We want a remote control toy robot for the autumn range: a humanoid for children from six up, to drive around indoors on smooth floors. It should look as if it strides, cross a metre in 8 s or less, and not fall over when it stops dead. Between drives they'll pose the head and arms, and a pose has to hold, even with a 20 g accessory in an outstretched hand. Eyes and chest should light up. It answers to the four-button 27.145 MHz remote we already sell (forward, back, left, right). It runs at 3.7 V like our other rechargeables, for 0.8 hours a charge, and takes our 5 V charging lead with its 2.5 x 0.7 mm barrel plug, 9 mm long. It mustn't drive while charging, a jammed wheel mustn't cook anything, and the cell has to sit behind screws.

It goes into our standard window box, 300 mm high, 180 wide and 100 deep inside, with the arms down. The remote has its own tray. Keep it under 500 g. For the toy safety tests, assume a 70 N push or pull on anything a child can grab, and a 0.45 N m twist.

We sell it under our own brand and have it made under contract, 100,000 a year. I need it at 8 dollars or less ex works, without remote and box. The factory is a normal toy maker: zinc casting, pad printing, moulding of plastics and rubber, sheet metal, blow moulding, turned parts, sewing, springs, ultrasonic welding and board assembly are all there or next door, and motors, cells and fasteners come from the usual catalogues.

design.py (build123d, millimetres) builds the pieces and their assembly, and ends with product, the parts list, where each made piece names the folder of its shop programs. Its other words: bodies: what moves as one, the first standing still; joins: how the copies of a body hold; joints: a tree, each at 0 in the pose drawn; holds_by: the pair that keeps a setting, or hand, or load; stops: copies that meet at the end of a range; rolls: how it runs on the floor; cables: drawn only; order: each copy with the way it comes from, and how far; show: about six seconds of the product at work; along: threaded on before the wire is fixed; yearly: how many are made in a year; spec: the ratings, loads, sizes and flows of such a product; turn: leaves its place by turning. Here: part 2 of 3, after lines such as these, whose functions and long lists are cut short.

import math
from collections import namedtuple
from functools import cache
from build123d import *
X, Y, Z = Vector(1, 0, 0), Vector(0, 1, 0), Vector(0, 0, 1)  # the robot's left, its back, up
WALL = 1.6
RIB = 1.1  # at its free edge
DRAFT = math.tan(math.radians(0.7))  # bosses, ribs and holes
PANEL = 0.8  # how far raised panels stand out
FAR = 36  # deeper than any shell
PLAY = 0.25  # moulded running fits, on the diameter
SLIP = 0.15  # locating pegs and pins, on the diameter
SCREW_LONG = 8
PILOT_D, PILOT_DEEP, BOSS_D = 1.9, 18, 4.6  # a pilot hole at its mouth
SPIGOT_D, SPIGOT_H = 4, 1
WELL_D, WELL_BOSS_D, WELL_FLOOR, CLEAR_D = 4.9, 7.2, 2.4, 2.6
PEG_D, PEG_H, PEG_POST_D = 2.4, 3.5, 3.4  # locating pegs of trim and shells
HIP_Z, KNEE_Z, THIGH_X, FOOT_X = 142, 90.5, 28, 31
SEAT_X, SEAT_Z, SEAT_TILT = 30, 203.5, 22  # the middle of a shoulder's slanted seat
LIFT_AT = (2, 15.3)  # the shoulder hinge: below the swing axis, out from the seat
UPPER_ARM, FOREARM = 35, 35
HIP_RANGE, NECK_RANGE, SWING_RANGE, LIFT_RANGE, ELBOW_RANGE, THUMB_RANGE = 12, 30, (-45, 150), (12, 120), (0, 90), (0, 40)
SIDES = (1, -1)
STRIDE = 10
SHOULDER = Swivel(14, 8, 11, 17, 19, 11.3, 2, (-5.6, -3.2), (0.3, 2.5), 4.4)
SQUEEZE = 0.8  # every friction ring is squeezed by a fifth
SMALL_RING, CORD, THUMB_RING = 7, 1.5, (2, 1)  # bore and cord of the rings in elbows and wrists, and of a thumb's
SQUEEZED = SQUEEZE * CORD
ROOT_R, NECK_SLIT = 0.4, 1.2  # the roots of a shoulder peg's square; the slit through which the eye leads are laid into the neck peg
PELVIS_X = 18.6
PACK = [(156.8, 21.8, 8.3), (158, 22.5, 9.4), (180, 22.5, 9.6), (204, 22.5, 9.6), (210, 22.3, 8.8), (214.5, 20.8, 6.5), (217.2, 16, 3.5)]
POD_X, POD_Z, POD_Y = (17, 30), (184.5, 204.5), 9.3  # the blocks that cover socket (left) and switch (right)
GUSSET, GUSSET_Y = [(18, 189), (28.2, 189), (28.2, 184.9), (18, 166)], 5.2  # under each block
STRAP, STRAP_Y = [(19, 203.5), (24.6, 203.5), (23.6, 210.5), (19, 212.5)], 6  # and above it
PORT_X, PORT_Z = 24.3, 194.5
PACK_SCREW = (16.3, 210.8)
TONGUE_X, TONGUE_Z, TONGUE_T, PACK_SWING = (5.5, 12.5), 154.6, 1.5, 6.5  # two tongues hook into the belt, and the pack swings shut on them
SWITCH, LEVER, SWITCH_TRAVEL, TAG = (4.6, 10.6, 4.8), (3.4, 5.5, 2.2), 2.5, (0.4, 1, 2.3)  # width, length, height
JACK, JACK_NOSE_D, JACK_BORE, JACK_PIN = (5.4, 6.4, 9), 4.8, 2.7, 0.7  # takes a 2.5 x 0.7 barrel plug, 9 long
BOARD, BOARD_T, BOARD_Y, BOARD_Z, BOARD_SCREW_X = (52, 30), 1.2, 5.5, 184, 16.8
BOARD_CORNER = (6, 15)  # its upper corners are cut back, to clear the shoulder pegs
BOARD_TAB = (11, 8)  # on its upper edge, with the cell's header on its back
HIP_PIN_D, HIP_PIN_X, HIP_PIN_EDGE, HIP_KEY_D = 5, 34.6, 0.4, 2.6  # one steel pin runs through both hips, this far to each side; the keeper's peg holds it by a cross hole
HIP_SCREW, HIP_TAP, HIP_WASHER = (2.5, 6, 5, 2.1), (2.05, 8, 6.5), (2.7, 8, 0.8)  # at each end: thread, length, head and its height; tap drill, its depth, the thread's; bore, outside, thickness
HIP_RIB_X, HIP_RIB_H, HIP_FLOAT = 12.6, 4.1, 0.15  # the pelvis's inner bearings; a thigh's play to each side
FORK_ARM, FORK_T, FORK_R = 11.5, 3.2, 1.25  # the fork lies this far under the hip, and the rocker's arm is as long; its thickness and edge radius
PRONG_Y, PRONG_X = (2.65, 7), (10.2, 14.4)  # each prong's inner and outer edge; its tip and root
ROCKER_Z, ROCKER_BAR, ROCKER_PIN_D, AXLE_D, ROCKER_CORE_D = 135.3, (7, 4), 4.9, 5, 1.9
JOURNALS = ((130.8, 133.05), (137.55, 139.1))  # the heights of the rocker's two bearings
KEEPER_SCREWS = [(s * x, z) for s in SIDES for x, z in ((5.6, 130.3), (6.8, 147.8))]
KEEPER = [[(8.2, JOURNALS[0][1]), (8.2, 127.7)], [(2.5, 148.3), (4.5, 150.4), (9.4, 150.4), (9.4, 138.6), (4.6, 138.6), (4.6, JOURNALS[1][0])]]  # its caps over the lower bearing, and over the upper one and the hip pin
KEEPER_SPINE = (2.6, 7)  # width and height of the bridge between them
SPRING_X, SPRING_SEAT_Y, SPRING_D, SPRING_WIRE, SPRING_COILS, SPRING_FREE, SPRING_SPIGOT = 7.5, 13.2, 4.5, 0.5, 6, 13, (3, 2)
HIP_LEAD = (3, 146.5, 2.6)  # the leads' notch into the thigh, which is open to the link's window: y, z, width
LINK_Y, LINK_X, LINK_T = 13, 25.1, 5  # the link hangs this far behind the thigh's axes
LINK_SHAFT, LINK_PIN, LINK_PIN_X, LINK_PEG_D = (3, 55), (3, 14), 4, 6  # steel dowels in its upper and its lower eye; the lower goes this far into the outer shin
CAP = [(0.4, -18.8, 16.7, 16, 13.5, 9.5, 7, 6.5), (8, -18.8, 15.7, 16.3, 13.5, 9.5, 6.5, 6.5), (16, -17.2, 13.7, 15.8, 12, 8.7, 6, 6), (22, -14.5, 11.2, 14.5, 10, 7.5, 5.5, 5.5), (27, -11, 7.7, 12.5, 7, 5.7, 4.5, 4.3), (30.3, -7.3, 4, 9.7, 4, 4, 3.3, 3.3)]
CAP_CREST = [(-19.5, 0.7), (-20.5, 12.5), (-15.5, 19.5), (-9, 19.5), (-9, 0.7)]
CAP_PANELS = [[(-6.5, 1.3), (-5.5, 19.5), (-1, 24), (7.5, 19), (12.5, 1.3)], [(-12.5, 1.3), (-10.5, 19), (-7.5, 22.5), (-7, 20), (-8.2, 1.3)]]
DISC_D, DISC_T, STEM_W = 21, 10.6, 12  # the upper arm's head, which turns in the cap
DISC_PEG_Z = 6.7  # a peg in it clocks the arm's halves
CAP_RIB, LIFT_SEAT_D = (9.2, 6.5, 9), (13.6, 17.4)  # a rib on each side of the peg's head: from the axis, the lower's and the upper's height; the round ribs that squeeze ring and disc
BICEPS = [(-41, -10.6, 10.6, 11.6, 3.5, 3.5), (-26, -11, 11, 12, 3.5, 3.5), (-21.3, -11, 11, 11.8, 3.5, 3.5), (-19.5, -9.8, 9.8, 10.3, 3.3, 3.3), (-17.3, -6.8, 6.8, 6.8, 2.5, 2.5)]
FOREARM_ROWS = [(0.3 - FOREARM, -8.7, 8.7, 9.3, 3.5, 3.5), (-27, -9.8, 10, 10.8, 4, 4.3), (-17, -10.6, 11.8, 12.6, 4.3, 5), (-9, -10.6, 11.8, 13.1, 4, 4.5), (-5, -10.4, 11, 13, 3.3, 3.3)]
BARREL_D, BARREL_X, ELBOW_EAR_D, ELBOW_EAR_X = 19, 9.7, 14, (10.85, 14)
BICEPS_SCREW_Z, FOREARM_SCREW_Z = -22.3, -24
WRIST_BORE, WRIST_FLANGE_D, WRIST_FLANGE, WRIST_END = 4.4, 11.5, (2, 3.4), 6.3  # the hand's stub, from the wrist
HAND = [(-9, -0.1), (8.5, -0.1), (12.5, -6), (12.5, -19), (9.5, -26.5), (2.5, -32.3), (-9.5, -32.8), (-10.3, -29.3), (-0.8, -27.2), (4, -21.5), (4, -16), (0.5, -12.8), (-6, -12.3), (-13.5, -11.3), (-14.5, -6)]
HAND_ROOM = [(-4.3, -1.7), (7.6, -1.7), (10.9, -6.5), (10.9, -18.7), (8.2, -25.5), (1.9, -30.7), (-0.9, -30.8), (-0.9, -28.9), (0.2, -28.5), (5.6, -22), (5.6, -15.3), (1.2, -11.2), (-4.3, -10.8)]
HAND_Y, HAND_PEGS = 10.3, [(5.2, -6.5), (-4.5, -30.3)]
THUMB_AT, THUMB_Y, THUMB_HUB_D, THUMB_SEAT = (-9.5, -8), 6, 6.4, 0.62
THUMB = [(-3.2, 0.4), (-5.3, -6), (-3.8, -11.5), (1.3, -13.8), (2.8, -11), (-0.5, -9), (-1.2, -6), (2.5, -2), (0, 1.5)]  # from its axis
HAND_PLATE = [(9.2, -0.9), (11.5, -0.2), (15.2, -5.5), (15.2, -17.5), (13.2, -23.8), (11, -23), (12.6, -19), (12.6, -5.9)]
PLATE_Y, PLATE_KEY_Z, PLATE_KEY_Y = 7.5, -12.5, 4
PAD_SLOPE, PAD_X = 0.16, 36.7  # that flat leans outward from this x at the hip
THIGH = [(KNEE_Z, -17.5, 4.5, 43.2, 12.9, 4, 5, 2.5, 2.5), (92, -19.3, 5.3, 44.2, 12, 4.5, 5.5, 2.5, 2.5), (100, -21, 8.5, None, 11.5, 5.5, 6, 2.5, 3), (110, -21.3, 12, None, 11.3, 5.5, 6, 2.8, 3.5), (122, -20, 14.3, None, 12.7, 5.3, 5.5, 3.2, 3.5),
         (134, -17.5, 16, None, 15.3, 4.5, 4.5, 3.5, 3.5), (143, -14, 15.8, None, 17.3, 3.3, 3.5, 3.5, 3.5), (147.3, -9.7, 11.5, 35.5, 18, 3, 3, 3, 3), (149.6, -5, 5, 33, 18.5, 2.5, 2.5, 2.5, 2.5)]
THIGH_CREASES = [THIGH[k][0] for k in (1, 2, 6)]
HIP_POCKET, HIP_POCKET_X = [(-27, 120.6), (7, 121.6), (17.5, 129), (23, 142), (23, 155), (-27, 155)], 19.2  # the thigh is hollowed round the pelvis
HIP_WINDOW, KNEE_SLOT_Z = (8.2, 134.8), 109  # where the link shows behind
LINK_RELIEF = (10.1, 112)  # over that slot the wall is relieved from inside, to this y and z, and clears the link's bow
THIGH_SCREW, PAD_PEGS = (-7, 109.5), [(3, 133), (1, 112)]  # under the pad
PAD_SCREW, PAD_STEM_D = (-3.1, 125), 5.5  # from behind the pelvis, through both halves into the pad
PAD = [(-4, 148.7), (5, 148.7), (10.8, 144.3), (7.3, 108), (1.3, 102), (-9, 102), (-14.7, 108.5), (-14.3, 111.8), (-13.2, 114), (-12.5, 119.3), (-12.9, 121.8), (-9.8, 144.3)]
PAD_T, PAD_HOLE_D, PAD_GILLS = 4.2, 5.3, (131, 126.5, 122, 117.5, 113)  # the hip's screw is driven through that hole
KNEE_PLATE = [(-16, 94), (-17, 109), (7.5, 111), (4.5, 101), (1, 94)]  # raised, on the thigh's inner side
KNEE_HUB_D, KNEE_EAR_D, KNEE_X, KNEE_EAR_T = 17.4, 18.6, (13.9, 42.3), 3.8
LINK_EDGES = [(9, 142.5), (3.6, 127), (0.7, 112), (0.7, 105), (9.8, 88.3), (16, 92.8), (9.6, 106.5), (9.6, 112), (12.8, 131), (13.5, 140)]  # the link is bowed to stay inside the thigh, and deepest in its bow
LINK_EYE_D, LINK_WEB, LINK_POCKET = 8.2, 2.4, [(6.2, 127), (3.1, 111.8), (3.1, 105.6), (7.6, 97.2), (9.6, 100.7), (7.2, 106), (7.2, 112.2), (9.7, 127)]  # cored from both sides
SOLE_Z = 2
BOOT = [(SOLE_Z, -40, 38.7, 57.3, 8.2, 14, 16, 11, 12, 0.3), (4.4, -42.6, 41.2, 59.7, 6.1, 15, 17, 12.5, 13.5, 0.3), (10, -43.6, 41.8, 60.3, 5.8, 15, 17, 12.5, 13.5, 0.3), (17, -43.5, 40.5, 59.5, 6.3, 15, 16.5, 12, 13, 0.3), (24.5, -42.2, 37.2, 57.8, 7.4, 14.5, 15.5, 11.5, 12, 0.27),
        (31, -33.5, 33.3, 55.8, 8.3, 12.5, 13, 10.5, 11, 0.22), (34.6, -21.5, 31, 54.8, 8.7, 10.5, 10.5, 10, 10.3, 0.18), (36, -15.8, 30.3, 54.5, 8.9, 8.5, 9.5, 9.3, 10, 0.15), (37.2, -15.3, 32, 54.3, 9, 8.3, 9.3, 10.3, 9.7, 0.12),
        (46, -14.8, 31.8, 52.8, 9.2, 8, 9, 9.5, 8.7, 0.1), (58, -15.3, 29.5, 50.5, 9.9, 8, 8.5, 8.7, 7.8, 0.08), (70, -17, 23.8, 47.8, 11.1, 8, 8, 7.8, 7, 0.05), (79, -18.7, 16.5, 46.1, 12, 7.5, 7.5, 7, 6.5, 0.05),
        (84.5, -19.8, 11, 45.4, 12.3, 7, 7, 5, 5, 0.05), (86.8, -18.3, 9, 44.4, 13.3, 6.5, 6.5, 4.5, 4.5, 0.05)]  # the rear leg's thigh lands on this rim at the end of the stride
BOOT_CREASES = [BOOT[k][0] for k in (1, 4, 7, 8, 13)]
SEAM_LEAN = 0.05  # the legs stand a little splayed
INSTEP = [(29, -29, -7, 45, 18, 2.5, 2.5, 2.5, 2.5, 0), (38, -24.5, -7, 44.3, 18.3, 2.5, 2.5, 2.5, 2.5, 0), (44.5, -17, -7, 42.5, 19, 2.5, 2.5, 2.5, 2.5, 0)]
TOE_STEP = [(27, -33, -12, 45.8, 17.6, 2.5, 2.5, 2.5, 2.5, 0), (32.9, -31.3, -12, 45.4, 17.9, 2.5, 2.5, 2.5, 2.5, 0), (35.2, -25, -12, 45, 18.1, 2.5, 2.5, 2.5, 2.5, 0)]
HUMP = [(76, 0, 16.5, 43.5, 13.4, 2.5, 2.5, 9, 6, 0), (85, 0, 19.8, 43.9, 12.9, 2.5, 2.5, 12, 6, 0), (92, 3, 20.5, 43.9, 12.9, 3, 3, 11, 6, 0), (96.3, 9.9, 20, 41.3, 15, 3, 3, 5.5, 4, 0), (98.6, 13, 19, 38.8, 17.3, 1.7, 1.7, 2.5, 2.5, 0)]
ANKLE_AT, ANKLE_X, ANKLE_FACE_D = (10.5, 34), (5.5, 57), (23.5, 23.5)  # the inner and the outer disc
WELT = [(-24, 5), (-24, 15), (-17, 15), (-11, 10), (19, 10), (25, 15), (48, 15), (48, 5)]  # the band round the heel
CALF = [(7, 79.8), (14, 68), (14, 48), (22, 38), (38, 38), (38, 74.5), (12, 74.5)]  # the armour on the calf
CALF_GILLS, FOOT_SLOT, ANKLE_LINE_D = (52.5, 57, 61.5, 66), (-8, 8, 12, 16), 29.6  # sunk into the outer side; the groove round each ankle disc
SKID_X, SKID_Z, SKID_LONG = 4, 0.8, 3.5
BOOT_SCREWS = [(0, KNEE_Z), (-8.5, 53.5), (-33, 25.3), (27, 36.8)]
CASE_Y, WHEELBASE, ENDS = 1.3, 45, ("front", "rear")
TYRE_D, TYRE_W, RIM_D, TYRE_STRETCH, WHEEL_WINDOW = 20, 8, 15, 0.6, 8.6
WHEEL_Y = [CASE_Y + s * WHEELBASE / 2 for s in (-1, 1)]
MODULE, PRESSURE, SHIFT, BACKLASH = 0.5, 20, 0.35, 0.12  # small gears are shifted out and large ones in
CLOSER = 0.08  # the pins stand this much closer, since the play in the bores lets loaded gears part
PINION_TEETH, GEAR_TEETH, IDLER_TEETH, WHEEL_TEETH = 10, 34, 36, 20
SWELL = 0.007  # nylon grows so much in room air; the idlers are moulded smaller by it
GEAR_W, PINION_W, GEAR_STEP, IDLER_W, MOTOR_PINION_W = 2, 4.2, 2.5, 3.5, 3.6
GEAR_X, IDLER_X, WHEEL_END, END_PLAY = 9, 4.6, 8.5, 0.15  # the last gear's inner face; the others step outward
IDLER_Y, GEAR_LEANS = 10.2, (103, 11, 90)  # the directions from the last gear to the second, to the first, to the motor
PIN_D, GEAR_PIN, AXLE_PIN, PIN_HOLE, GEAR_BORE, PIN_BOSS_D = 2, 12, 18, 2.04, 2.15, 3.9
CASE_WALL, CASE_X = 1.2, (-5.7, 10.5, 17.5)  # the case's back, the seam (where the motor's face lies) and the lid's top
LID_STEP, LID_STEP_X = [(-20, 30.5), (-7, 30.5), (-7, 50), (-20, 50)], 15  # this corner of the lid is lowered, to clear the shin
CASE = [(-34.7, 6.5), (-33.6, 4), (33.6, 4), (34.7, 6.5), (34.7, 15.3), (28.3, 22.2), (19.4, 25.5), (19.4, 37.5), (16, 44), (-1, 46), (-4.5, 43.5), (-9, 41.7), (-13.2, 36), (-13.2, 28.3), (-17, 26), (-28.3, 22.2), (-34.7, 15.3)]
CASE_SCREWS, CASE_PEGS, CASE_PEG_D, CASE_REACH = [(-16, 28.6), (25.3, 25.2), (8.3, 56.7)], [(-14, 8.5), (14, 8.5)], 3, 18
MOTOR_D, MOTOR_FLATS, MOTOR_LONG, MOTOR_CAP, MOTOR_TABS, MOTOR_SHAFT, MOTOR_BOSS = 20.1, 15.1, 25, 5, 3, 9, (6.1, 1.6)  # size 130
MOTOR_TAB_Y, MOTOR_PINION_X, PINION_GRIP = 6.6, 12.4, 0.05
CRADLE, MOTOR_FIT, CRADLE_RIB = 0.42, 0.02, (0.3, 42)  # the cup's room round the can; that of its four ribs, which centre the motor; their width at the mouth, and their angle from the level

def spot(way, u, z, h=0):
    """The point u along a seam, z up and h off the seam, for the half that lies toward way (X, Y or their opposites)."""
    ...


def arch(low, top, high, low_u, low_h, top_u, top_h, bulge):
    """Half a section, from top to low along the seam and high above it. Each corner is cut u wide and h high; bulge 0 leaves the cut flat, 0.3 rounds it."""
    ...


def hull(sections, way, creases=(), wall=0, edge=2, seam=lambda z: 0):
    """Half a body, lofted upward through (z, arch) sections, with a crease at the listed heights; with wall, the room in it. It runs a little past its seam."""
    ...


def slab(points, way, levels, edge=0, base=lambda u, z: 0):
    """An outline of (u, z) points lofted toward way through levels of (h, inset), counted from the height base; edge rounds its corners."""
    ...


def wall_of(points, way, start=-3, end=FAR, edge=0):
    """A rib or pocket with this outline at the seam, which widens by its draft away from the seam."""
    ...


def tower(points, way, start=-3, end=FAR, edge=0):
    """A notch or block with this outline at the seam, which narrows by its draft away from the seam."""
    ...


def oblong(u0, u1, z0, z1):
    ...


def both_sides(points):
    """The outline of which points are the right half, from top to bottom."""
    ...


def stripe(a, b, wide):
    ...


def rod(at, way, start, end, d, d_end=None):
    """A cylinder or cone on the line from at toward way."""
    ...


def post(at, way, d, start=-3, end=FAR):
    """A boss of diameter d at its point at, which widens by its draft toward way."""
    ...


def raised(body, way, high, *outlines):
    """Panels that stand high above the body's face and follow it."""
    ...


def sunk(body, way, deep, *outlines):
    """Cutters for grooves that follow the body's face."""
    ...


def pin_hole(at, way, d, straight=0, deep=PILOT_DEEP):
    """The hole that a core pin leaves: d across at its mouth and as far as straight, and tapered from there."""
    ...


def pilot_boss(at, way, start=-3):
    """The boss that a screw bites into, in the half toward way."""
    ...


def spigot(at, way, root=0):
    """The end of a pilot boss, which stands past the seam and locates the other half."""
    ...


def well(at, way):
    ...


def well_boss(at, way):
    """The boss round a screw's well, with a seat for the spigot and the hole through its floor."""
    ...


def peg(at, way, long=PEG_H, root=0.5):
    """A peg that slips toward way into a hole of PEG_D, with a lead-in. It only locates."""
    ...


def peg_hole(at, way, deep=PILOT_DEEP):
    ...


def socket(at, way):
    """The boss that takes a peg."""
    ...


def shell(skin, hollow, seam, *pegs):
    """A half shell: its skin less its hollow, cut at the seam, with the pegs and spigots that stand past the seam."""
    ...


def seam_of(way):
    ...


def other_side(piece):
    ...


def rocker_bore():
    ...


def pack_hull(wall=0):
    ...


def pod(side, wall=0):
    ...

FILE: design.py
def backpack_parts():
    """A plain cover, without leads. Its origin lies on the deck."""
    screws = [Vector(s * PACK_SCREW[0], 0, PACK_SCREW[1]) for s in SIDES]
    with BuildPart() as skin:
        add([pack_hull(), pod(1), pod(-1)])
        add([slab([(s * x, z) for x, z in points], Y, [(-1, 0), (high - 0.7, 0.15), (high, 0.8)]) for s in SIDES for points, high in ((GUSSET, GUSSET_Y), (STRAP, STRAP_Y))])
        add([slab(oblong(s * TONGUE_X[0], s * TONGUE_X[1], TONGUE_Z, PACK[0][0] + 1), Y, [(-0.5, 0), (TONGUE_T - 0.4, 0.05), (TONGUE_T, 0.3)]) for s in SIDES])
        add([well(at, Y) for at in screws], mode=Mode.SUBTRACT)
    with BuildPart() as hollow:
        add([pack_hull(WALL), pod(1, WALL), pod(-1, WALL)])
        add([slab([(s * x, z) for x, z in GUSSET], Y, [(-2, WALL - 0.3), (GUSSET_Y - WALL, WALL)]) for s in SIDES])
        add([well_boss(at, Y) for at in screws], mode=Mode.SUBTRACT)
        add(rod((PORT_X, 0, PORT_Z), Y, POD_Y - 3, POD_Y + 1, JACK_NOSE_D + 0.7))  # with room to swing shut over nose and lever
        slot = (LEVER[1] + SWITCH_TRAVEL) / 2 + 0.5
        add(tower(oblong(-PORT_X - LEVER[0] / 2 - 0.4, -PORT_X + LEVER[0] / 2 + 0.4, PORT_Z - slot, PORT_Z + slot), Y, POD_Y - 3, POD_Y + 1))
    return skin.part, hollow.part, seam_of(Y)


def make_backpack():
    return shell(*backpack_parts())


def make_main_board():
    """Charger, fuses, power transistor, 27 MHz receiver, controller, two H-bridges and the chest's LEDs."""
    (wide, high), (tab, tab_high) = (v / 2 for v in BOARD), (BOARD_TAB[0] / 2, BOARD[1] / 2 + BOARD_TAB[1])
    with BuildPart() as board:
        with BuildSketch() as outline:
            Polygon(*both_sides([(tab, tab_high), (tab, high), (wide - BOARD_CORNER[0], high), (wide, high - BOARD_CORNER[1]), (wide, -high)])[::-1], align=None)
            fillet(outline.vertices(), 1.5)
            with Locations(*((s * BOARD_SCREW_X, 0) for s in SIDES)):
                Circle(CLEAR_D / 2, mode=Mode.SUBTRACT)
        extrude(amount=BOARD_T)
    return board.part


def make_hip_pin():
    """Its origin lies in its middle. Both ends are tapped."""
    drill, drilled, tapped = HIP_TAP
    with BuildPart() as pin:
        Cylinder(HIP_PIN_D / 2, 2 * HIP_PIN_X)
        chamfer(pin.edges().filter_by(GeomType.CIRCLE), HIP_PIN_EDGE)
        for s in SIDES:
            end = Z * (s * HIP_PIN_X)
            add([rod(end, Z * -s, 0, tapped, HIP_SCREW[0]), rod(end, Z * -s, 0, drilled, drill), rod(end, Z * -s, drilled, drilled + 0.3 * drill, drill, 0.05)], mode=Mode.SUBTRACT)
        Cylinder(HIP_KEY_D / 2, 2 * HIP_PIN_D, rotation=(90, 0, 0), mode=Mode.SUBTRACT)
    return pin.part


def keeper_parts():
    """A bearing cap, screwed into the rear of the pelvis: it holds the rocker against its springs, and the hip pin."""
    way, hip, outlines = -Y, Z * HIP_Z, [both_sides(points) for points in KEEPER]
    low, hump = KEEPER[0][1][1], AXLE_D + 2 * WALL
    with BuildPart() as skin:
        add([rod((0, 0, 0), Z, low - 1, HIP_Z, hump + 0.2), rod(hip, X, -FAR, FAR, hump)])
        add(tower(outlines[0], way, -1, hump) + tower(outlines[1], way, -1, hump), mode=Mode.INTERSECT)
        add([tower(outline, way, -1, WELL_FLOOR) for outline in outlines])
        add(tower(oblong(-KEEPER_SPINE[0] / 2, KEEPER_SPINE[0] / 2, low + 0.5, HIP_Z + 2), way, 1, KEEPER_SPINE[1]))
    with BuildPart() as hollow:
        add([rocker_bore(), rod(hip, X, -FAR, FAR, HIP_PIN_D + 0.1)])
        add(tower(oblong(-hump, hump, JOURNALS[0][1] - 0.1, JOURNALS[1][0] + 0.1), way, end=ROCKER_BAR[0] / 2 + 0.8))
        add([hole for at in KEEPER_SCREWS for hole in (rod(spot(way, *at), way, -2, SPIGOT_H, SPIGOT_D + 0.15), rod(spot(way, *at), way, 0, WELL_FLOOR + 1, CLEAR_D))])
        add(rod(hip, way, -3, HIP_PIN_D, PEG_D - SLIP), mode=Mode.SUBTRACT)
    return skin.part, hollow.part, seam_of(way), peg(hip, Y, HIP_PIN_D / 2 - 0.3)


def make_hip_keeper():
    return shell(*keeper_parts())


def make_rocker():
    """Its pins hang in the thighs' forks; two springs press on its back."""
    with BuildPart() as rocker:
        with BuildSketch():
            SlotCenterToCenter(2 * FORK_ARM, ROCKER_BAR[0])
        extrude(amount=ROCKER_BAR[1] / 2, both=True, taper=1)
        add([rod((0, 0, 0), way, 1, abs(end - ROCKER_Z), AXLE_D - 0.05, AXLE_D - 0.15) for way, end in ((-Z, JOURNALS[0][0] - 0.2), (Z, JOURNALS[1][1] + 0.1))])
        for s in SIDES:
            pin = X * (s * FORK_ARM)
            add([rod(pin, -Z, 1, ROCKER_Z - HIP_Z + FORK_ARM + 1.6, ROCKER_PIN_D + 0.07, ROCKER_PIN_D - 0.04), rod(pin, -Z, ROCKER_BAR[1] / 2 - 0.1, ROCKER_BAR[1] / 2 + 0.6, ROCKER_PIN_D + 1.2, ROCKER_PIN_D - 0.1)])
            add(rod((s * SPRING_X, 0, 0), Y, 1, ROCKER_BAR[0] / 2 + SPRING_SPIGOT[1], SPRING_SPIGOT[0] - 0.3, SPRING_SPIGOT[0] - 1.3))
        add([post((x, 0, 0), Z, ROCKER_CORE_D, -8, 5) for x in (-FORK_ARM, 0, FORK_ARM)], mode=Mode.SUBTRACT)
    return rocker.part


def spring_start(side):
    """Where a centring spring meets the rocker, as the rocker stands."""
    turn = math.radians(STRIDE)
    return Vector(side * SPRING_X, ROCKER_BAR[0] / 2 / math.cos(turn) + (SPRING_D / 2 - side * SPRING_X) * math.tan(turn), ROCKER_Z)


def make_centring_spring(side):
    with BuildPart() as spring:
        with BuildSketch():
            Circle(SPRING_D / 2)
            Circle(SPRING_D / 2 - SPRING_WIRE, mode=Mode.SUBTRACT)
        extrude(amount=SPRING_SEAT_Y - spring_start(side).Y)
    return spring.part


def make_left_spring():
    return make_centring_spring(1)


def make_right_spring():
    return make_centring_spring(-1)


# ---------------------------------------------------------------- arms: the left one is drawn

def cap_hull(y, wall=0):
    return hull([(t, arch(*row, 0.2)) for t, *row in CAP], Y * y, wall=wall, edge=3)


def cap_half(y):
    way, cap = Y * y, cap_hull(y)
    hinge = spot(way, *LIFT_AT)
    with BuildPart() as skin:
        add([cap, slab(CAP_CREST, way, [(-1, -0.05), (4.5, 0.3), (8, 2.8)])])
        add(raised(cap, way, PANEL, *CAP_PANELS))
        if y > 0:
            add(well(hinge, way), mode=Mode.SUBTRACT)
    ends = []  # the arm's stem meets the two ends of the slot
    for lift, side in zip(LIFT_RANGE, (-1, 1)):
        ends.append([Vector(LIFT_AT) + Vector(along, side * (STEM_W / 2 + 0.08)).rotate(Axis.Z, lift - SEAT_TILT) for along in (0, 25)])
    slot = [(p.X, p.Y) for p in (*ends[0], Vector(LIFT_AT) + Vector(25, 25), *ends[1][::-1])]
    with BuildPart() as hollow:
        add([cap_hull(y, WALL), tower(slot, way, end=DISC_T / 2 + 0.4)])
        floor, square = SHOULDER.neck[1] - 0.2, SHOULDER.square / 2  # the floor that the peg's head pulls on is thickened, and ribbed on each side of it
        add(wall_of(oblong(-CAP_RIB[0] - RIB / 2, CAP_RIB[0] + RIB / 2, 1, floor), way), mode=Mode.SUBTRACT)
        add([wall_of(oblong(s * CAP_RIB[0], s * (CAP_RIB[0] + RIB), 1, high), way) for s, high in zip(SIDES, CAP_RIB[1:])], mode=Mode.SUBTRACT)
        add(tower(oblong(-square - 0.1, square + 0.1, -1, SHOULDER.end), way, end=square + 0.05))
        add([tower(oblong(-square - 0.35, square + 0.35, *span), way, end=square + 0.25) for span in ((-0.5, SHOULDER.neck[0] + ROOT_R), (floor - 0.15, floor + 1))])  # room for the square's roots
        seat = hinge + way * (DISC_T / 2 + (SQUEEZE * SHOULDER.cord - 0.05 if y > 0 else 0))  # the arm turns on the screw's bosses; a round rib presses the ring on its disc, and the disc on a like rib in the front half
        add(post(seat, way, LIFT_SEAT_D[1], 0) - rod(seat, way, -1, FAR, LIFT_SEAT_D[0], LIFT_SEAT_D[0] - 2 * DRAFT * FAR), mode=Mode.SUBTRACT)
        if y > 0:  # a cross of webs centres the ring
            webs = [stripe(*(Vector(LIFT_AT) + (X * s * (SHOULDER.d / 2 - 0.02)).rotate(Axis.Z, turn) for s in SIDES), RIB) for turn in (45, 135)]
            add([slab(web, way, [(DISC_T / 2 + 0.3, 0.25), (DISC_T / 2 + 0.7, 0), (FAR, -0.35)]) - post(hinge, way, WELL_D + 1) for web in webs], mode=Mode.SUBTRACT)
        add((well_boss if y > 0 else pilot_boss)(hinge, way), mode=Mode.SUBTRACT)
    return skin.part, hollow.part, seam_of(way), *([spigot(hinge, way)] if y < 0 else [])


def arm_hull(rows, way, creases=(), wall=0):
    return hull([(z, arch(front, rear, half, a, a, b, b, 0.1)) for z, front, rear, half, a, b in rows], way, creases, wall)


def arm_head(way, wall=0):
    """The disc that turns in the cap, and its stem; with wall, the room in them."""
    low = BICEPS[-1][0] - 2.5 - wall
    with BuildPart() as head:
        with BuildSketch(Plane.XZ):
            Circle(DISC_D / 2 - wall)
            with Locations((0, low / 2)):
                Rectangle(STEM_W - 2 * wall, -low)
        extrude(amount=DISC_T, both=True)
        add(tower(oblong(wall - DISC_T / 2, DISC_T / 2 - wall, low + 0.5, DISC_D), way, -1 - wall), mode=Mode.INTERSECT)
    return head.part


def elbow_sweep(way, grow=0):
    """What the forearm sweeps from straight to fully bent: its two ends are the elbow's stops."""
    top, front = FOREARM_ROWS[-1][0] + 0.03, FOREARM_ROWS[-1][1] - 0.15
    bent = [Vector(0, y, z).rotate(Axis.X, -ELBOW_RANGE[1]) for y, z in ((front - 0.5, top - 12), (front, top), (0, top))]
    points = [*((p.Y, p.Z) for p in bent), (0, top), (16, top), (16, -16), (-20, -16)]
    return slab([(y, z - UPPER_ARM) for y, z in points], way, [(-3, 3 * DRAFT - grow), (20, -20 * DRAFT - grow)])


def upper_arm_half(x):
    way, elbow, screw, clock = X * x, Z * -UPPER_ARM, Z * BICEPS_SCREW_Z, Z * DISC_PEG_Z
    with BuildPart() as skin:
        add(arm_hull(BICEPS, way, (BICEPS[2][0],)))
        add([elbow_sweep(way), post(elbow + way * BARREL_X, way, ELBOW_EAR_D + 0.9, 0)], mode=Mode.SUBTRACT)
        add([arm_head(way), rod(elbow, way, -1, BARREL_X, BARREL_D, BARREL_D - 0.3)])
        if x < 0:
            add(well(screw, way), mode=Mode.SUBTRACT)
    with BuildPart() as hollow:
        add(arm_hull(BICEPS, way, wall=WALL))
        add([elbow_sweep(way, WALL), post(elbow + way * (BARREL_X - WALL), way, BARREL_D - 1, 0)], mode=Mode.SUBTRACT)
        add([arm_head(way, WALL), rod(elbow, way, -2, BARREL_X - WALL, BARREL_D - 2 * WALL, BARREL_D - 2 * WALL - 0.3)])
        add((well_boss if x < 0 else pilot_boss)(screw, way), mode=Mode.SUBTRACT)
        add([socket(clock, way) if x < 0 else post(clock, way, PEG_POST_D), wall_of(oblong(-RIB, RIB, DISC_PEG_Z + PEG_D / 2 + 0.4 * (x < 0), DISC_D / 2), way)], mode=Mode.SUBTRACT)
        add(rod(elbow, way, 5, BARREL_X + 1, (WELL_BOSS_D if x < 0 else BOSS_D) + 0.25 + PLAY))
        add([rod((0, 0, 0), Y, 1, DISC_T, WELL_BOSS_D + 0.15 + PLAY), rod((0, 0, 0), -Y, 1, DISC_T, BOSS_D + 0.15 + PLAY)])
    return skin.part, hollow.part, seam_of(way), *([spigot(screw, way), peg(clock, -way)] if x > 0 else [])


def forearm_half(x):
    way, screws = X * x, [Vector(), Z * FOREARM_SCREW_Z]
    ring = WRIST_FLANGE[1] + SQUEEZED - 0.05 - FOREARM
    with BuildPart() as skin:
        add(arm_hull(FOREARM_ROWS, way))
        add([rod((0, 0, 0), way, -1, ELBOW_EAR_X[1] - 0.6, ELBOW_EAR_D + 0.4, ELBOW_EAR_D), rod((0, 0, 0), way, ELBOW_EAR_X[1] - 0.6, ELBOW_EAR_X[1], ELBOW_EAR_D, ELBOW_EAR_D - 1.4)])
        add(rod((0, 0, 0), way, ELBOW_EAR_X[1] - 0.5, ELBOW_EAR_X[1] + 1, 8, 10), mode=Mode.SUBTRACT)
        if x < 0:
            add([well(at, way) for at in screws], mode=Mode.SUBTRACT)
    with BuildPart() as hollow:
        add([arm_hull(FOREARM_ROWS, way, wall=WALL), rod((0, 0, 0), way, -2, ELBOW_EAR_X[0], BARREL_D + 0.9, BARREL_D + 0.55)])
        add([*((well_boss if x < 0 else pilot_boss)(at, way) for at in screws), wall_of(oblong(-15, 15, ring, ring + RIB), way)], mode=Mode.SUBTRACT)
        if x > 0:  # the collar that the friction ring presses the barrel against
            add(post(way * (BARREL_X + 0.02), way, WELL_BOSS_D, 0) - pin_hole(Vector(), way, PILOT_D), mode=Mode.SUBTRACT)
        add(rod(Z * -FOREARM, Z, -1, WRIST_END + 0.5, SMALL_RING + PLAY))
    return skin.part, hollow.part, seam_of(way), *(spigot(at, way) for at in screws if x > 0)


def hand_half(y):
    """Both hands are made of the same two halves."""
    way, pin = Y * y, spot(Y, *THUMB_AT)
    pegs = [spot(way, *at) for at in HAND_PEGS]
    with BuildPart() as skin:
        add(slab(HAND, way, [(-1, -0.02), (HAND_Y - 3.3, 0.14), (HAND_Y - 1.1, 0.55), (HAND_Y, 1.45)], edge=2.2))
        add([rod((0, 0, 0), Z, -1, WRIST_END, SMALL_RING), rod((0, 0, 0), Z, 0, WRIST_END, WRIST_FLANGE_D) & tower(oblong(-WRIST_FLANGE_D, WRIST_FLANGE_D, *WRIST_FLANGE), way, -1)])
    shut = [Vector(THUMB_AT) + Vector(p) + Vector(0.015, -0.015) for p in THUMB[6:8]]  # the thumb's edges meet the two ends of its slot
    wide = [Vector(THUMB_AT) + (Vector(p) - X * 0.02).rotate(Axis.Z, -THUMB_RANGE[1]) for p in THUMB[:2]]
    with BuildPart() as hollow:
        add(slab(HAND_ROOM, way, [(-2, -0.03), (HAND_Y - 3.5, 0.12), (HAND_Y - WALL, 0.6)]))
        add(post(pegs[0], way, PEG_POST_D) if y < 0 else socket(pegs[0], way), mode=Mode.SUBTRACT)
        add([rod(pin, way, -2, THUMB_Y + 0.15, THUMB_HUB_D + 0.8, THUMB_HUB_D + 0.55), slab([(p.X, p.Y) for p in (*shut, *wide)], way, [(-2, -0.02), (THUMB_Y + 0.15, 0.07)])])
        add(rod((0, 0, 0), Z, HAND[10][1] + 1, WRIST_END + 1, WRIST_BORE))  # its mouth shows in the palm
        add(tower(oblong(HAND[2][0] - 3, HAND[2][0] + 1, PLATE_KEY_Z - 1.15, PLATE_KEY_Z + 1.15), way, end=PLATE_KEY_Y + 0.1))
        add(rod(pin, way, 0, AXLE_PIN / 2 + 0.1, PIN_HOLE))  # the thumb turns on a steel pin
        if y > 0:
            add(peg_hole(pegs[1], way, HAND_Y - WALL))
    return skin.part, hollow.part, seam_of(way), *(peg(at, Y) for at in pegs if y < 0)


def make_hand_front():
    return shell(*hand_half(-1))


def make_hand_rear():
    return shell(*hand_half(1))


def make_thumb():
    with BuildPart() as thumb:
        add(slab(THUMB, Y, [(-THUMB_Y, 0.6), (1 - THUMB_Y, 0.1), (0, 0), (THUMB_Y - 1, 0.1), (THUMB_Y, 0.6)], edge=0.8))
        add([rod((0, 0, 0), Y * y, 0, THUMB_Y + proud, THUMB_HUB_D + 0.2, THUMB_HUB_D) for y, proud in ((1, 0.02), (-1, 0.13))])  # the ring presses the hub against the front half
        add([rod((0, 0, 0), Y * y, 0, THUMB_Y + 1, PIN_D + SLIP, PIN_D + SLIP + 0.15) for y in SIDES], mode=Mode.SUBTRACT)
        add(rod(Y * THUMB_Y, Y, -THUMB_SEAT, 1, THUMB_RING[0] + 2.55 * THUMB_RING[1]), mode=Mode.SUBTRACT)  # the friction ring's seat
    return thumb.part


def make_hand_plate():
    back = HAND[2][0]
    key = [(back + 1, 1), (back - WALL - 0.25, 1), (back - WALL - 0.25, 2.5), (back - WALL - 1.45, 2.5)]
    key = [*((x, PLATE_KEY_Z + z) for x, z in key), *((x, PLATE_KEY_Z - z) for x, z in key[::-1])]
    with BuildPart() as plate:
        add(slab(HAND_PLATE, Y, [(-PLATE_Y, 0.65), (1.5 - PLATE_Y, 0.1), (0, 0), (PLATE_Y - 1.5, 0.1), (PLATE_Y, 0.65)]))
        add(slab(key, Y, [(-PLATE_KEY_Y, 0.06), (0, 0), (PLATE_KEY_Y, 0.06)]))  # a T that the hand's halves close on
    return plate.part


@cache
def make_left_cap_rear():
    return shell(*cap_half(1))


def make_right_cap_rear():
    return other_side(make_left_cap_rear())


@cache
def make_left_cap_front():
    return shell(*cap_half(-1))


def make_right_cap_front():
    return other_side(make_left_cap_front())


@cache
def make_left_upper_arm_outer():
    return shell(*upper_arm_half(1))


def make_right_upper_arm_outer():
    return other_side(make_left_upper_arm_outer())


@cache
def make_left_upper_arm_inner():
    return shell(*upper_arm_half(-1))


def make_right_upper_arm_inner():
    return other_side(make_left_upper_arm_inner())


@cache
def make_left_forearm_outer():
    return shell(*forearm_half(1))


def make_right_forearm_outer():
    return other_side(make_left_forearm_outer())


@cache
def make_left_forearm_inner():
    return shell(*forearm_half(-1))


def make_right_forearm_inner():
    return other_side(make_left_forearm_inner())


# ---------------------------------------------------------------- legs: the left one is drawn

def limb_sections(rows, way, middle):
    """Sections of a leg's outer (way = X) or inner half; middle gives the seam's x at each height."""
    return [(z, arch(front, rear, abs((outer if way.X > 0 else inner) - middle(z)), *corners[:4], *(corners[4:] or [0.1]))) for z, front, rear, outer, inner, *corners in rows]


def pad_face(y, z):
    """How far the flat under the pad lies from the thigh's seam."""
    return PAD_X - THIGH_X + PAD_SLOPE * (HIP_Z - z)


def thigh_hull(way, wall=0):
    rows = [(z, front, rear, outer or THIGH_X + pad_face(0, z), *rest) for z, front, rear, outer, *rest in THIGH]
    return hull(limb_sections(rows, way, lambda z: THIGH_X), way, THIGH_CREASES, wall)


def knee_reach(way):
    """How far from the seam the knee's ear on that side begins."""
    return abs(KNEE_X[way.X > 0] - THIGH_X)

def thigh_half(x):
    way, hip, knee = X * x, Z * HIP_Z, Z * KNEE_Z
    reach, flank, head = knee_reach(way) - PLAY, THIGH_X - HIP_POCKET_X, HIP_PIN_X - THIGH_X - HIP_FLOAT
    screw, pad_screw, fork = spot(way, *THIGH_SCREW), spot(way, *PAD_SCREW), HIP_Z - FORK_ARM
    with BuildPart() as skin:
        thigh = thigh_hull(way)
        add([thigh, rod(knee, way, -1, reach, KNEE_HUB_D, KNEE_HUB_D - 0.4), *(raised(thigh, way, PANEL, KNEE_PLATE) if x < 0 else [])])
        add(post(knee + way * reach, way, KNEE_EAR_D + 0.9, 0), mode=Mode.SUBTRACT)
        if x > 0:
            add([post(hip + way * head, way, HIP_WASHER[1] + 0.3, 0), well(screw, way)], mode=Mode.SUBTRACT)
        else:
            add([slab(HIP_POCKET, way, [(flank, 0), (FAR, -0.5)], 4), well(pad_screw, way)], mode=Mode.SUBTRACT)
            add(rod(hip, way, flank - 1, THIGH_X - PELVIS_X - HIP_FLOAT, HIP_WASHER[1] + 0.6, HIP_WASHER[1]))  # a thrust collar
            for s in SIDES:  # the fork that works the rocker: two prongs and the web between them
                add(slab(oblong(s * PRONG_Y[0], s * PRONG_Y[1], fork - FORK_T / 2, fork + FORK_T / 2), way, [(flank - 1, -0.09), (THIGH_X - PRONG_X[0], 0.02)], FORK_R))
            add(slab(oblong(-PRONG_Y[0] - FORK_R, PRONG_Y[0] + FORK_R, fork - FORK_R, fork + FORK_R), way, [(flank - 1, -0.07), (THIGH_X - PRONG_X[1], 0)]))
    with BuildPart() as hollow:
        add(thigh_hull(way, WALL))
        add(post(knee + way * (reach - WALL), way, KNEE_EAR_D + 0.9 + 2 * WALL, 0), mode=Mode.SUBTRACT)
        add(rod(knee, way, -2, reach - WALL, KNEE_HUB_D - 2 * WALL, KNEE_HUB_D - 2 * WALL - 0.4))
        if x > 0:
            pegs = [spot(way, *at, pad_face(*at)) for at in PAD_PEGS]
            add([post(hip + way * (head - WALL), way, HIP_WASHER[1] + 0.3 + 2 * WALL, 0), post(hip + way, way, HIP_PIN_D + 2.6, 0)], mode=Mode.SUBTRACT)
            add([well_boss(screw, way), *(post(at - way * PEG_H, way, BOSS_D, 0) for at in pegs)], mode=Mode.SUBTRACT)
            add(wall_of(oblong(LINK_Y - 0.7, FAR, HIP_Z - 3.7, HIP_Z + 3.7), way), mode=Mode.SUBTRACT)  # it faces the end of the link shaft, and keeps it in
            add([rod(pad_screw, way, 0, FAR, PAD_STEM_D + 0.3 + PLAY), *(rod(at, way, -PEG_H - 1, 1, PEG_D) for at in pegs)])
        else:
            slot = THIGH_X - LINK_X + LINK_T / 2 + 0.8
            add([slab(HIP_POCKET, way, [(flank - WALL, -WALL), (FAR, -WALL - 0.5)], 4), post(hip + way, way, HIP_PIN_D + 2.2, 0)], mode=Mode.SUBTRACT)
            add([pilot_boss(screw, way), well_boss(pad_screw, way)], mode=Mode.SUBTRACT)
            add([tower(oblong(HIP_WINDOW[0], FAR, HIP_WINDOW[1], HIP_Z + 12), way), slab(stripe((HIP_LEAD[0] - 1.5, HIP_LEAD[1] + 0.2), (HIP_WINDOW[0] + 2, HIP_LEAD[1] - 1.4), HIP_LEAD[2]), way, [(flank - WALL - 1, -0.03), (flank + 1, 0.03)], 1)])
            add(tower([(-3, KNEE_Z - 11), (20, KNEE_Z - 11), (20, KNEE_SLOT_Z), (LINK_RELIEF[0], KNEE_SLOT_Z), LINK_RELIEF, (3, LINK_RELIEF[1]), (3, KNEE_Z - 4.5), (-3, KNEE_Z - 4.5)], way, end=slot))  # for the link and the leads
        add([post(hip + way * (flank + 1), -way, HIP_PIN_D + 0.12, -1, flank + 1), rod(knee, way, reach - 4, reach + 1, (BOSS_D if x > 0 else WELL_BOSS_D) + 0.35 + PLAY)])
    return skin.part, hollow.part, seam_of(way), *([spigot(screw, way)] if x < 0 else [])


def pad_parts():
    pegs, screw = [spot(X, *at, pad_face(*at)) for at in PAD_PEGS], spot(X, *PAD_SCREW)
    stem = post(screw, X, PAD_STEM_D, 0, pad_face(*PAD_SCREW) + 0.6) - pin_hole(screw, X, PILOT_D, deep=pad_face(*PAD_SCREW) + PAD_T - WALL) + spigot(screw, X)  # its boss reaches down to the thigh's seam
    with BuildPart() as skin:
        add(slab(PAD, X, [(-1, -0.1), (2.2, 0.3), (PAD_T, 2.2)], 3, pad_face))
        for z in PAD_GILLS:
            y = (PAD[3][0] + PAD[6][0]) / 2 * (HIP_Z - z) / (HIP_Z - PAD[3][1])
            add(slab(stripe((y - 4.5, z - 3), (y + 4.5, z + 3), 1.6), X, [(PAD_T - 0.5, 0.25), (PAD_T + 1, -0.2)], base=pad_face), mode=Mode.SUBTRACT)
    with BuildPart() as hollow:
        add(slab(PAD, X, [(-2, 1.1), (1.5, 1.7), (PAD_T - WALL, 2.8)], 3, pad_face))
        y, z = PAD_SCREW
        ribs = [oblong(y - RIB / 2, y + RIB / 2, PAD[4][1], HIP_Z - PAD_HOLE_D / 2 - 0.5), oblong(PAD[6][0], PAD[2][0], z - RIB / 2, z + RIB / 2)]  # they spread the screw's pull
        add([post(screw, X, PAD_STEM_D), *(post(at, X, PEG_POST_D) for at in pegs), *(slab(rib, X, [(0.3, 0), (PAD_T, -0.1)], base=pad_face) for rib in ribs)], mode=Mode.SUBTRACT)
        add(pin_hole(screw, X, PILOT_D, deep=pad_face(y, z) + PAD_T - WALL))
        add(post(Z * HIP_Z, X, PAD_HOLE_D + 2 * RIB), mode=Mode.SUBTRACT)  # this collar keeps the hip's washer in its recess
        add(rod(Z * HIP_Z, X, 0, pad_face(0, HIP_Z) + PAD_T + 1, PAD_HOLE_D + 0.3, PAD_HOLE_D))
    return skin.part, hollow.part, Plane(spot(X, 0, HIP_Z, pad_face(0, HIP_Z) + 0.05), z_dir=(1, 0, PAD_SLOPE)), stem, *(peg(at, -X, root=0.8) for at in pegs)


def make_link():
    """Its origin lies in its upper eye."""
    edges, pocket = ([(y - LINK_Y, z - HIP_Z) for y, z in points] for points in (LINK_EDGES, LINK_POCKET))
    with BuildPart() as link:
        with BuildSketch() as outline:
            Polygon(*edges, align=None)
            fillet(outline.vertices().filter_by_position(Axis.Y, KNEE_Z - HIP_Z + LINK_EYE_D, -LINK_EYE_D), 8)
            with Locations((0, 0), (0, KNEE_Z - HIP_Z)):
                Circle(LINK_EYE_D / 2)
                Circle((LINK_SHAFT[0] + PLAY) / 2, mode=Mode.SUBTRACT)
        extrude(amount=LINK_T / 2, both=True)
        for s in SIDES:
            with BuildSketch(Plane.XY.offset(s * LINK_WEB / 2)) as core:
                Polygon(*pocket, align=None)
                fillet(core.vertices(), 0.8)
            extrude(amount=s * LINK_T, mode=Mode.SUBTRACT)
        chamfer(link.edges().filter_by(lambda e: e.is_closed), 0.4)
    return link.part


def boot_seam(z):
    """Where the shin's seam lies, from the wheels' plane."""
    return THIGH_X - FOOT_X + SEAM_LEAN * (KNEE_Z - z)


def on_boot_seam(y, z):
    return Vector(boot_seam(z), y, z)


def boot_hull(rows, way, creases=(), wall=0):
    return hull(limb_sections(rows, way, lambda z: FOOT_X + boot_seam(z)), way, creases, wall, edge=2.5, seam=boot_seam)


def shin_half(x):
    way, knee, eye = X * x, on_boot_seam(0, KNEE_Z), on_boot_seam(LINK_Y, KNEE_Z)
    reach, ankle, disc = knee_reach(way), Vector(ANKLE_X[x > 0] - FOOT_X, *ANKLE_AT), ANKLE_FACE_D[x > 0]
    ear, boot = knee + way * (reach + KNEE_EAR_T), boot_hull(BOOT, way, BOOT_CREASES)
    screws, slot = [on_boot_seam(*at) for at in BOOT_SCREWS], THIGH_X - LINK_X + LINK_T / 2 + 0.2
    with BuildPart() as skin:
        add([boot, *(boot_hull(rows, way, (rows[1][0],)) for rows in (INSTEP, TOE_STEP)), boot_hull(HUMP, way)])
        add([boot.moved(Location(way * 0.7 + Y * 0.5)) & slab(panel, way, [(-6, 0), (FAR, 0.6)]) for panel in (WELT, CALF)])
        if x > 0:
            add(sunk(boot, way, 0.5, oblong(*FOOT_SLOT), *(stripe((0, z - 3), (9.5, z + 3.5), 1.6) for z in CALF_GILLS)), mode=Mode.SUBTRACT)
        add(rod(ankle, way, -12, 6, ANKLE_LINE_D - 0.6, ANKLE_LINE_D + 0.3) - boot.moved(Location(way * -0.4)), mode=Mode.SUBTRACT)
        add([rod(knee, way, -1, reach + KNEE_EAR_T - 1.5, KNEE_EAR_D + 0.4, KNEE_EAR_D), rod(ear, way, -1.5, 0, KNEE_EAR_D, KNEE_EAR_D - 3.6)])
        add([rod(ankle, way, 0, -3, disc, disc + 4), rod(ankle, way, -3, -10, disc + 4, disc + 5)])
        add([rod(ear, way, -0.6, 1, 9, 11.5), rod(ankle, way, -0.9, 1, disc - 7.5, disc - 4)], mode=Mode.SUBTRACT)
        if x > 0:
            add([rod(ear, way, -1, -0.1, 6.5, 5), rod(ankle, way, -1.2, -0.1, 8.5, 6.5)])
        for y, inward in ((BOOT[0][1], 1), (BOOT[0][2], -1)):  # skids under toe and heel
            add(slab(oblong(y + 0.5 * inward, y + SKID_LONG * inward, SKID_Z, SOLE_Z + 1), way, [(-1, 0), (SKID_X, 0.15)]).moved(Location(X * boot_seam(SOLE_Z))))
        if x < 0:
            add([well(at, way) for at in screws], mode=Mode.SUBTRACT)
    with BuildPart() as hollow:
        add([boot_hull(BOOT, way, wall=WALL), boot_hull(INSTEP, way, wall=WALL), boot_hull([(z, front - 3, *rest) for z, front, *rest in HUMP[:-1]], way, wall=WALL + 0.1)])
        add([rod(knee, way, -2, reach, KNEE_EAR_D + 1.1, KNEE_EAR_D + 0.6), rod(ankle, way, -0.9 - WALL, -8, disc - 0.5, disc + 1.7)])
        for y in WHEEL_Y:
            add(slab(oblong(y - WHEEL_WINDOW, y + WHEEL_WINDOW, 0, SOLE_Z + WALL + 1), way, [(-6, -0.1), (TYRE_W / 2 + 0.7, 0.05)]))
        ribs = [(well_boss if x < 0 else pilot_boss)(at, way) for at in screws]
        ribs += [post(at + way * CASE_REACH, way, BOSS_D + 1, 0) - pin_hole(at + way * CASE_REACH, way, CASE_PEG_D + 0.1) for at in (Vector(0, CASE_Y + y, z) for y, z in CASE_PEGS)]
        if x < 0:
            add(tower(oblong(0, LINK_Y + 3.3, KNEE_Z, HUMP[-1][0] + 2), way, end=slot + 0.2).moved(Location(X * boot_seam(KNEE_Z))))
        floor, bore = (LINK_PIN_X if x > 0 else LINK_PIN[1] - LINK_PIN_X) + 0.1, LINK_PIN[0] + 0.06  # the link's lower pin lies in a boss of each half
        mouth = eye + way * (0 if x > 0 else slot)
        ribs.append(post(mouth, way, LINK_PEG_D, -3 if x > 0 else 0) - [rod(eye, way, -4, floor, bore), rod(mouth, way, -0.2, 0.4, bore + 1, bore - 0.1), pin_hole(eye, way, PILOT_D, floor)])
        add(ribs, mode=Mode.SUBTRACT)
    pins = [spigot(at, way, 0.3) for at in screws if x > 0]
    return skin.part, hollow.part, Plane(knee, z_dir=Vector(1, 0, SEAM_LEAN) * x), *pins


@cache
def make_left_thigh_pad():
    return shell(*pad_parts())


def make_right_thigh_pad():
    return other_side(make_left_thigh_pad())


@cache
def make_left_thigh_outer():
    return shell(*thigh_half(1))


def make_right_thigh_outer():
    return other_side(make_left_thigh_outer())


@cache
def make_left_thigh_inner():
    return shell(*thigh_half(-1))


def make_right_thigh_inner():
    return other_side(make_left_thigh_inner())


@cache
def make_left_shin_outer():
    return shell(*shin_half(1))


def make_right_shin_outer():
    return other_side(make_left_shin_outer())


@cache
def make_left_shin_inner():
    return shell(*shin_half(-1))


def make_right_shin_inner():
    return other_side(make_left_shin_inner())


# ---------------------------------------------------------------- foot drive

def apart(a, b):
    return MODULE * (a + b) / 2 - CLOSER


def gear_train():
    """Each gear's centre (y, z) in the case, and the angle at which one of its teeth stands, so that all mesh."""
    run = WHEELBASE / 2 - IDLER_Y
    idler_z = TYRE_D / 2 + math.sqrt(apart(IDLER_TEETH, WHEEL_TEETH) ** 2 - run**2)
    at = {"third": Vector(0, idler_z + math.sqrt(apart(IDLER_TEETH, PINION_TEETH) ** 2 - IDLER_Y**2))}
    for name, before, lean in zip(("second", "first", "motor"), ("third", "second", "first"), GEAR_LEANS):
        at[name] = at[before] + (X * (apart(GEAR_TEETH, PINION_TEETH) + CLOSER / 2 * (name == "motor"))).rotate(Axis.Z, lean)  # the motor's shaft has no play
    for end, s in zip(ENDS, (-1, 1)):
        at[f"{end} idler"], at[f"{end} wheel"] = Vector(s * IDLER_Y, idler_z), Vector(s * WHEELBASE / 2, TYRE_D / 2)
    phase = {"motor": 0}
    for driver, follower, a, b in MESHES:
        line = math.degrees(math.atan2((at[follower] - at[driver]).Y, (at[follower] - at[driver]).X))
        phase[follower] = line + 180 - 180 / b - (phase[driver] - line) * a / b
    return at, phase


MESHES = [("motor", "first", PINION_TEETH, GEAR_TEETH), ("first", "second", PINION_TEETH, GEAR_TEETH), ("second", "third", PINION_TEETH, GEAR_TEETH),
          *(mesh for end in ENDS for mesh in (("third", f"{end} idler", PINION_TEETH, IDLER_TEETH), (f"{end} idler", f"{end} wheel", IDLER_TEETH, WHEEL_TEETH)))]
CENTRES, PHASES = gear_train()
GEAR_FACES = {name: GEAR_X + k * GEAR_STEP for k, name in enumerate(("third", "second", "first"))}
SPANS = {**{name: (x - PINION_W, x + GEAR_W) for name, x in GEAR_FACES.items()}, **{f"{end} {kind}": span for end in ENDS for kind, span in (("idler", (IDLER_X, IDLER_X + IDLER_W)), ("wheel", (-TYRE_W / 2, WHEEL_END)))}}


def in_case(name, x=0):
    return Vector(x, CENTRES[name].X, CENTRES[name].Y)


def pin_ends(name):
    long = AXLE_PIN if "wheel" in name else GEAR_PIN
    return [(sum(SPANS[name]) + s * long) / 2 for s in (-1, 1)]


def teeth(count, shift):
    """The outline of an involute spur gear, with one tooth on the x axis."""
    pitch, slope = MODULE * count / 2, math.radians(PRESSURE)
    base, root, tip = pitch * math.cos(slope), pitch - MODULE * (1.25 - shift), pitch + MODULE * (1 + shift) - 0.06 * (count < 12)
    thick = MODULE * (math.pi / 2 + 2 * shift * math.tan(slope)) - BACKLASH / 2

    def flank(r, side, k):
        turn = math.acos(min(base / r, 1))
        half = thick / (2 * pitch) + math.tan(slope) - slope - math.tan(turn) + turn
        return (X * r).rotate(Axis.Z, side * math.degrees(half) + 360 * k / count)

    low, edges = max(base, root), []
    for k in range(count):
        for side, radii in ((-1, (low, (low + tip) / 2, tip)), (1, (tip, (low + tip) / 2, low))):
            edges.append(Edge.make_three_point_arc(*(flank(r, side, k) for r in radii)))
            if low > root:
                edges.append(Edge.make_line(flank(root, side, k), flank(low, side, k)))
        edges += [Edge.make_line(flank(tip, -1, k), flank(tip, 1, k)), Edge.make_line(flank(root, 1, k), flank(root, -1, k + 1))]
    face = Face(Wire(edges))
    return face if face.normal_at().Z > 0 else -face


def make_motor_pinion():
    with BuildPart() as pinion:
        extrude(teeth(PINION_TEETH, SHIFT), MOTOR_PINION_W)
        Hole((PIN_D - PINION_GRIP) / 2)  # pressed on the motor's knurled shaft; the lid keeps it there
        chamfer(pinion.edges().filter_by(GeomType.CIRCLE).filter_by(lambda e: e.is_closed).sort_by(Axis.Z)[0], 0.2)
    return pinion.part


def make_compound_gear():
    with BuildPart() as gear:
        extrude(teeth(GEAR_TEETH, -SHIFT), GEAR_W)
        extrude(teeth(PINION_TEETH, SHIFT), -PINION_W)
        Hole(GEAR_BORE / 2)
    return gear.part


def make_idler_gear():
    with BuildPart() as gear:
        extrude(teeth(IDLER_TEETH, -SHIFT - SWELL * IDLER_TEETH / 2), IDLER_W)
        Hole(GEAR_BORE / 2)
    return gear.part


def make_wheel():
    """A rim, cored from one side, with its gear moulded on the other."""
    half = TYRE_W / 2
    with BuildPart() as wheel:
        with BuildSketch(Plane.XZ):
            Polygon((0, -half), (PIN_BOSS_D / 2 + 0.2, -half), (PIN_BOSS_D / 2 + 0.3, half - 1.2), (RIM_D / 2 - 1.4, half - 1.2), (RIM_D / 2 - 1.3, -half), (RIM_D / 2 - 0.4, -half), (RIM_D / 2 - 0.08, 0.5 - half), (RIM_D / 2, half), (0, half), align=None)
        revolve(axis=Axis.Z)
        extrude(Pos(0, 0, half) * teeth(WHEEL_TEETH, SHIFT), WHEEL_END - half)
        Hole(GEAR_BORE / 2)
    return wheel.part


def make_tyre():
    with BuildPart() as tyre:
        Cylinder(TYRE_D / 2, TYRE_W)
        fillet(tyre.edges().filter_by(GeomType.CIRCLE), 0.8)
        Hole((RIM_D - TYRE_STRETCH) / 2)
    return tyre.part


def motor_outline(grow):
    """The can's outline in the case, as a polygon round it."""
    centre, r, flat = CENTRES["motor"], MOTOR_D / 2 + grow, MOTOR_FLATS / 2 + grow
    end = math.degrees(math.asin(flat / r))
    arc = [(X * (r / math.cos(math.radians(end / 4)) ** 0.8)).rotate(Axis.Z, end * k / 2) for k in range(-2, 3)]
    return [(centre.X + s * p.X, centre.Y + s * max(-flat, min(flat, p.Y))) for s in SIDES for p in arc]


def cradle_ribs(way):
    """Four narrow ribs along the cup, with straight crests, drafted flanks and a lead-in at the mouth."""
    (wide, angle), crest, ribs = CRADLE_RIB, MOTOR_D / 2 + MOTOR_FIT, []
    for turn in (angle, -angle, 180 + angle, 180 - angle):
        with BuildPart() as rib:
            for deep, lead_in in ((-0.2, CRADLE + 0.2), (1, 0), (MOTOR_LONG + 1, 0)):
                with BuildSketch(Plane(in_case("motor") + way * deep, Y.rotate(Axis.X, turn), X)), Locations((crest + lead_in, 0)):
                    Rectangle(1 - lead_in, wide + 1.6 * DRAFT * deep, align=(Align.MIN, Align.CENTER))
            loft(ruled=True)
        ribs.append(rib.part)
    return ribs


def case_half(x):
    """The case (x = -1) and its lid (x = 1); they meet at the motor's face."""
    way, seam = X * x, CASE_X[1]
    deep, shift = abs(CASE_X[1 + x] - seam), Location(X * seam)
    screws, cup = [Vector(seam, *at) for at in CASE_SCREWS], deep if x > 0 else MOTOR_LONG + MOTOR_FIT + CASE_WALL
    with BuildPart() as skin:
        add([slab(CASE, way, [(-1, -DRAFT), (deep - 1.5, DRAFT * deep), (deep, 1.6)], 1).moved(shift), tower(motor_outline(CASE_WALL + CRADLE), way, -1, cup).moved(shift)])
        if x < 0:
            add([rod(at, way, -1, SCREW_LONG + 0.5, BOSS_D + 0.3, BOSS_D) for at in screws])
        else:
            add([rod(at, way, -1, WELL_FLOOR, BOSS_D + 1.6, BOSS_D + 1.5) for at in screws])
            add([wall_of(LID_STEP, way, LID_STEP_X), *(post(at + way * WELL_FLOOR, way, WELL_D - 0.3, 0) for at in screws)], mode=Mode.SUBTRACT)
        for name in SPANS:  # behind each pin lies a floor: a pip outside the wall, or the end of a hollow boss
            floor = x * (pin_ends(name)[x > 0] - seam) + CASE_WALL
            if floor > deep:
                add(rod(in_case(name, seam), way, deep - 1, floor, PIN_BOSS_D + 0.8, PIN_BOSS_D + 0.3))
            elif floor < deep - 1:
                add(post(in_case(name, seam) + way * floor, way, PIN_D, 0), mode=Mode.SUBTRACT)
        for at in (Vector(0, y, z) for y, z in CASE_PEGS):  # pegs into the shin's sockets
            add([rod(at, way, x * CASE_X[1 + x] - 0.5, CASE_REACH - 0.05, CASE_PEG_D + 1.3, CASE_PEG_D + 1), rod(at, way, CASE_REACH - 1, CASE_REACH + 2.5, CASE_PEG_D + 0.05, CASE_PEG_D - 0.3)])
    with BuildPart() as hollow:
        add(slab(CASE, way, [(-2, CASE_WALL - 2 * DRAFT), (deep - CASE_WALL - 0.8, CASE_WALL + DRAFT * deep), (deep - CASE_WALL, CASE_WALL + 0.9)], 1).moved(shift))
        pocket = tower(motor_outline(CRADLE), way, -2, cup - CASE_WALL).moved(shift)
        ribs, holes = [], []
        for name, span in SPANS.items():
            face = in_case(name, span[x > 0] + x * END_PLAY)
            ribs.append(post(face, way, PIN_BOSS_D, 0))
            floor, top = pin_ends(name)[0] - 0.1, pin_ends(name)[1] + 0.1
            taper = 1.6 * DRAFT * (top - floor) * (x < 0 and "idler" in name)  # an idler's deep hole has draft, and holds its pin at the floor
            holes.append(rod(in_case(name), X, floor, top, PIN_HOLE, PIN_HOLE + taper if taper else None))
        if x < 0:
            holes += [pin_hole(at, way, PILOT_D, deep=SCREW_LONG - 0.7) for at in screws]
            add([tower(oblong(y - WHEEL_WINDOW - 1, y + WHEEL_WINDOW + 1, 0, CASE[1][1] + 2.5), way, -2, deep - CASE_WALL).moved(shift) for y in (-WHEELBASE / 2, WHEELBASE / 2)])  # flush with the back wall, clear of the tyres
            add(wall_of(motor_outline(CASE_WALL + 0.2), way).moved(shift), mode=Mode.SUBTRACT)  # the motor's cradle
            first = CENTRES["first"]
            ribs.append(wall_of(oblong(first.X - 1.5, first.X + 1.5, first.Y, first.Y + 3), way).moved(shift))
            holes += [pocket - [rib.moved(shift) for rib in cradle_ribs(way)], rod(in_case("motor", seam), way, MOTOR_LONG - 1, FAR, MOTOR_BOSS[0] + 0.2)]
            holes.append(rod(in_case("first"), X, SPANS["first"][0] - END_PLAY, seam + 1, MODULE * PINION_TEETH + 2))  # room for that gear's pinion
            centre, slot = CENTRES["motor"], (MOTOR_TAB_Y + 1.9, 2.85)  # tabs, capacitor, leads and their plug pass through the cup's floor
            holes.append(tower(oblong(centre.X - slot[0], centre.X + slot[0], centre.Y - slot[1], centre.Y + slot[1]), way, MOTOR_LONG - 1, edge=1).moved(shift))
        else:
            add(pocket)
            ribs.append(slab(LID_STEP, way, [(LID_STEP_X - CASE_WALL, -CASE_WALL - 0.2), (FAR, -CASE_WALL - 0.5)]))
            holes += [hole for at in screws for hole in (rod(at, way, -2, SPIGOT_H, SPIGOT_D + 0.15), rod(at, way, 0, WELL_FLOOR + 1, CLEAR_D))]
            ribs += [post(in_case("motor", seam) + Vector(0, s * 6, 3), way, PEG_POST_D - 0.6) for s in SIDES]  # they hold the motor down
            holes.append(rod(in_case("motor", seam), way, 0, FAR, PIN_D + 1))  # the shaft's end runs clear of the lid
        add(ribs, mode=Mode.SUBTRACT)
        add([*holes, *(rod((0, y, z), way, x * CASE_X[1 + x] - 2, CASE_REACH - 1, PEG_D, PEG_D - 0.4) for y, z in CASE_PEGS if x < 0)])
    pins = [spigot(at, way) for at in screws if x < 0]
    pins += [rod(in_case(name, seam), way, 0, x * (span[x > 0] - seam) + END_PLAY, PIN_BOSS_D) - rod(in_case(name), X, 0, FAR, PIN_HOLE) for name, span in SPANS.items() if x * (span[x > 0] - seam) + END_PLAY < 0]
    return skin.part, hollow.part, Plane(X * seam, z_dir=way), *pins


def make_gearcase():
    return shell(*case_half(-1))


def make_gearcase_lid():
    return shell(*case_half(1))
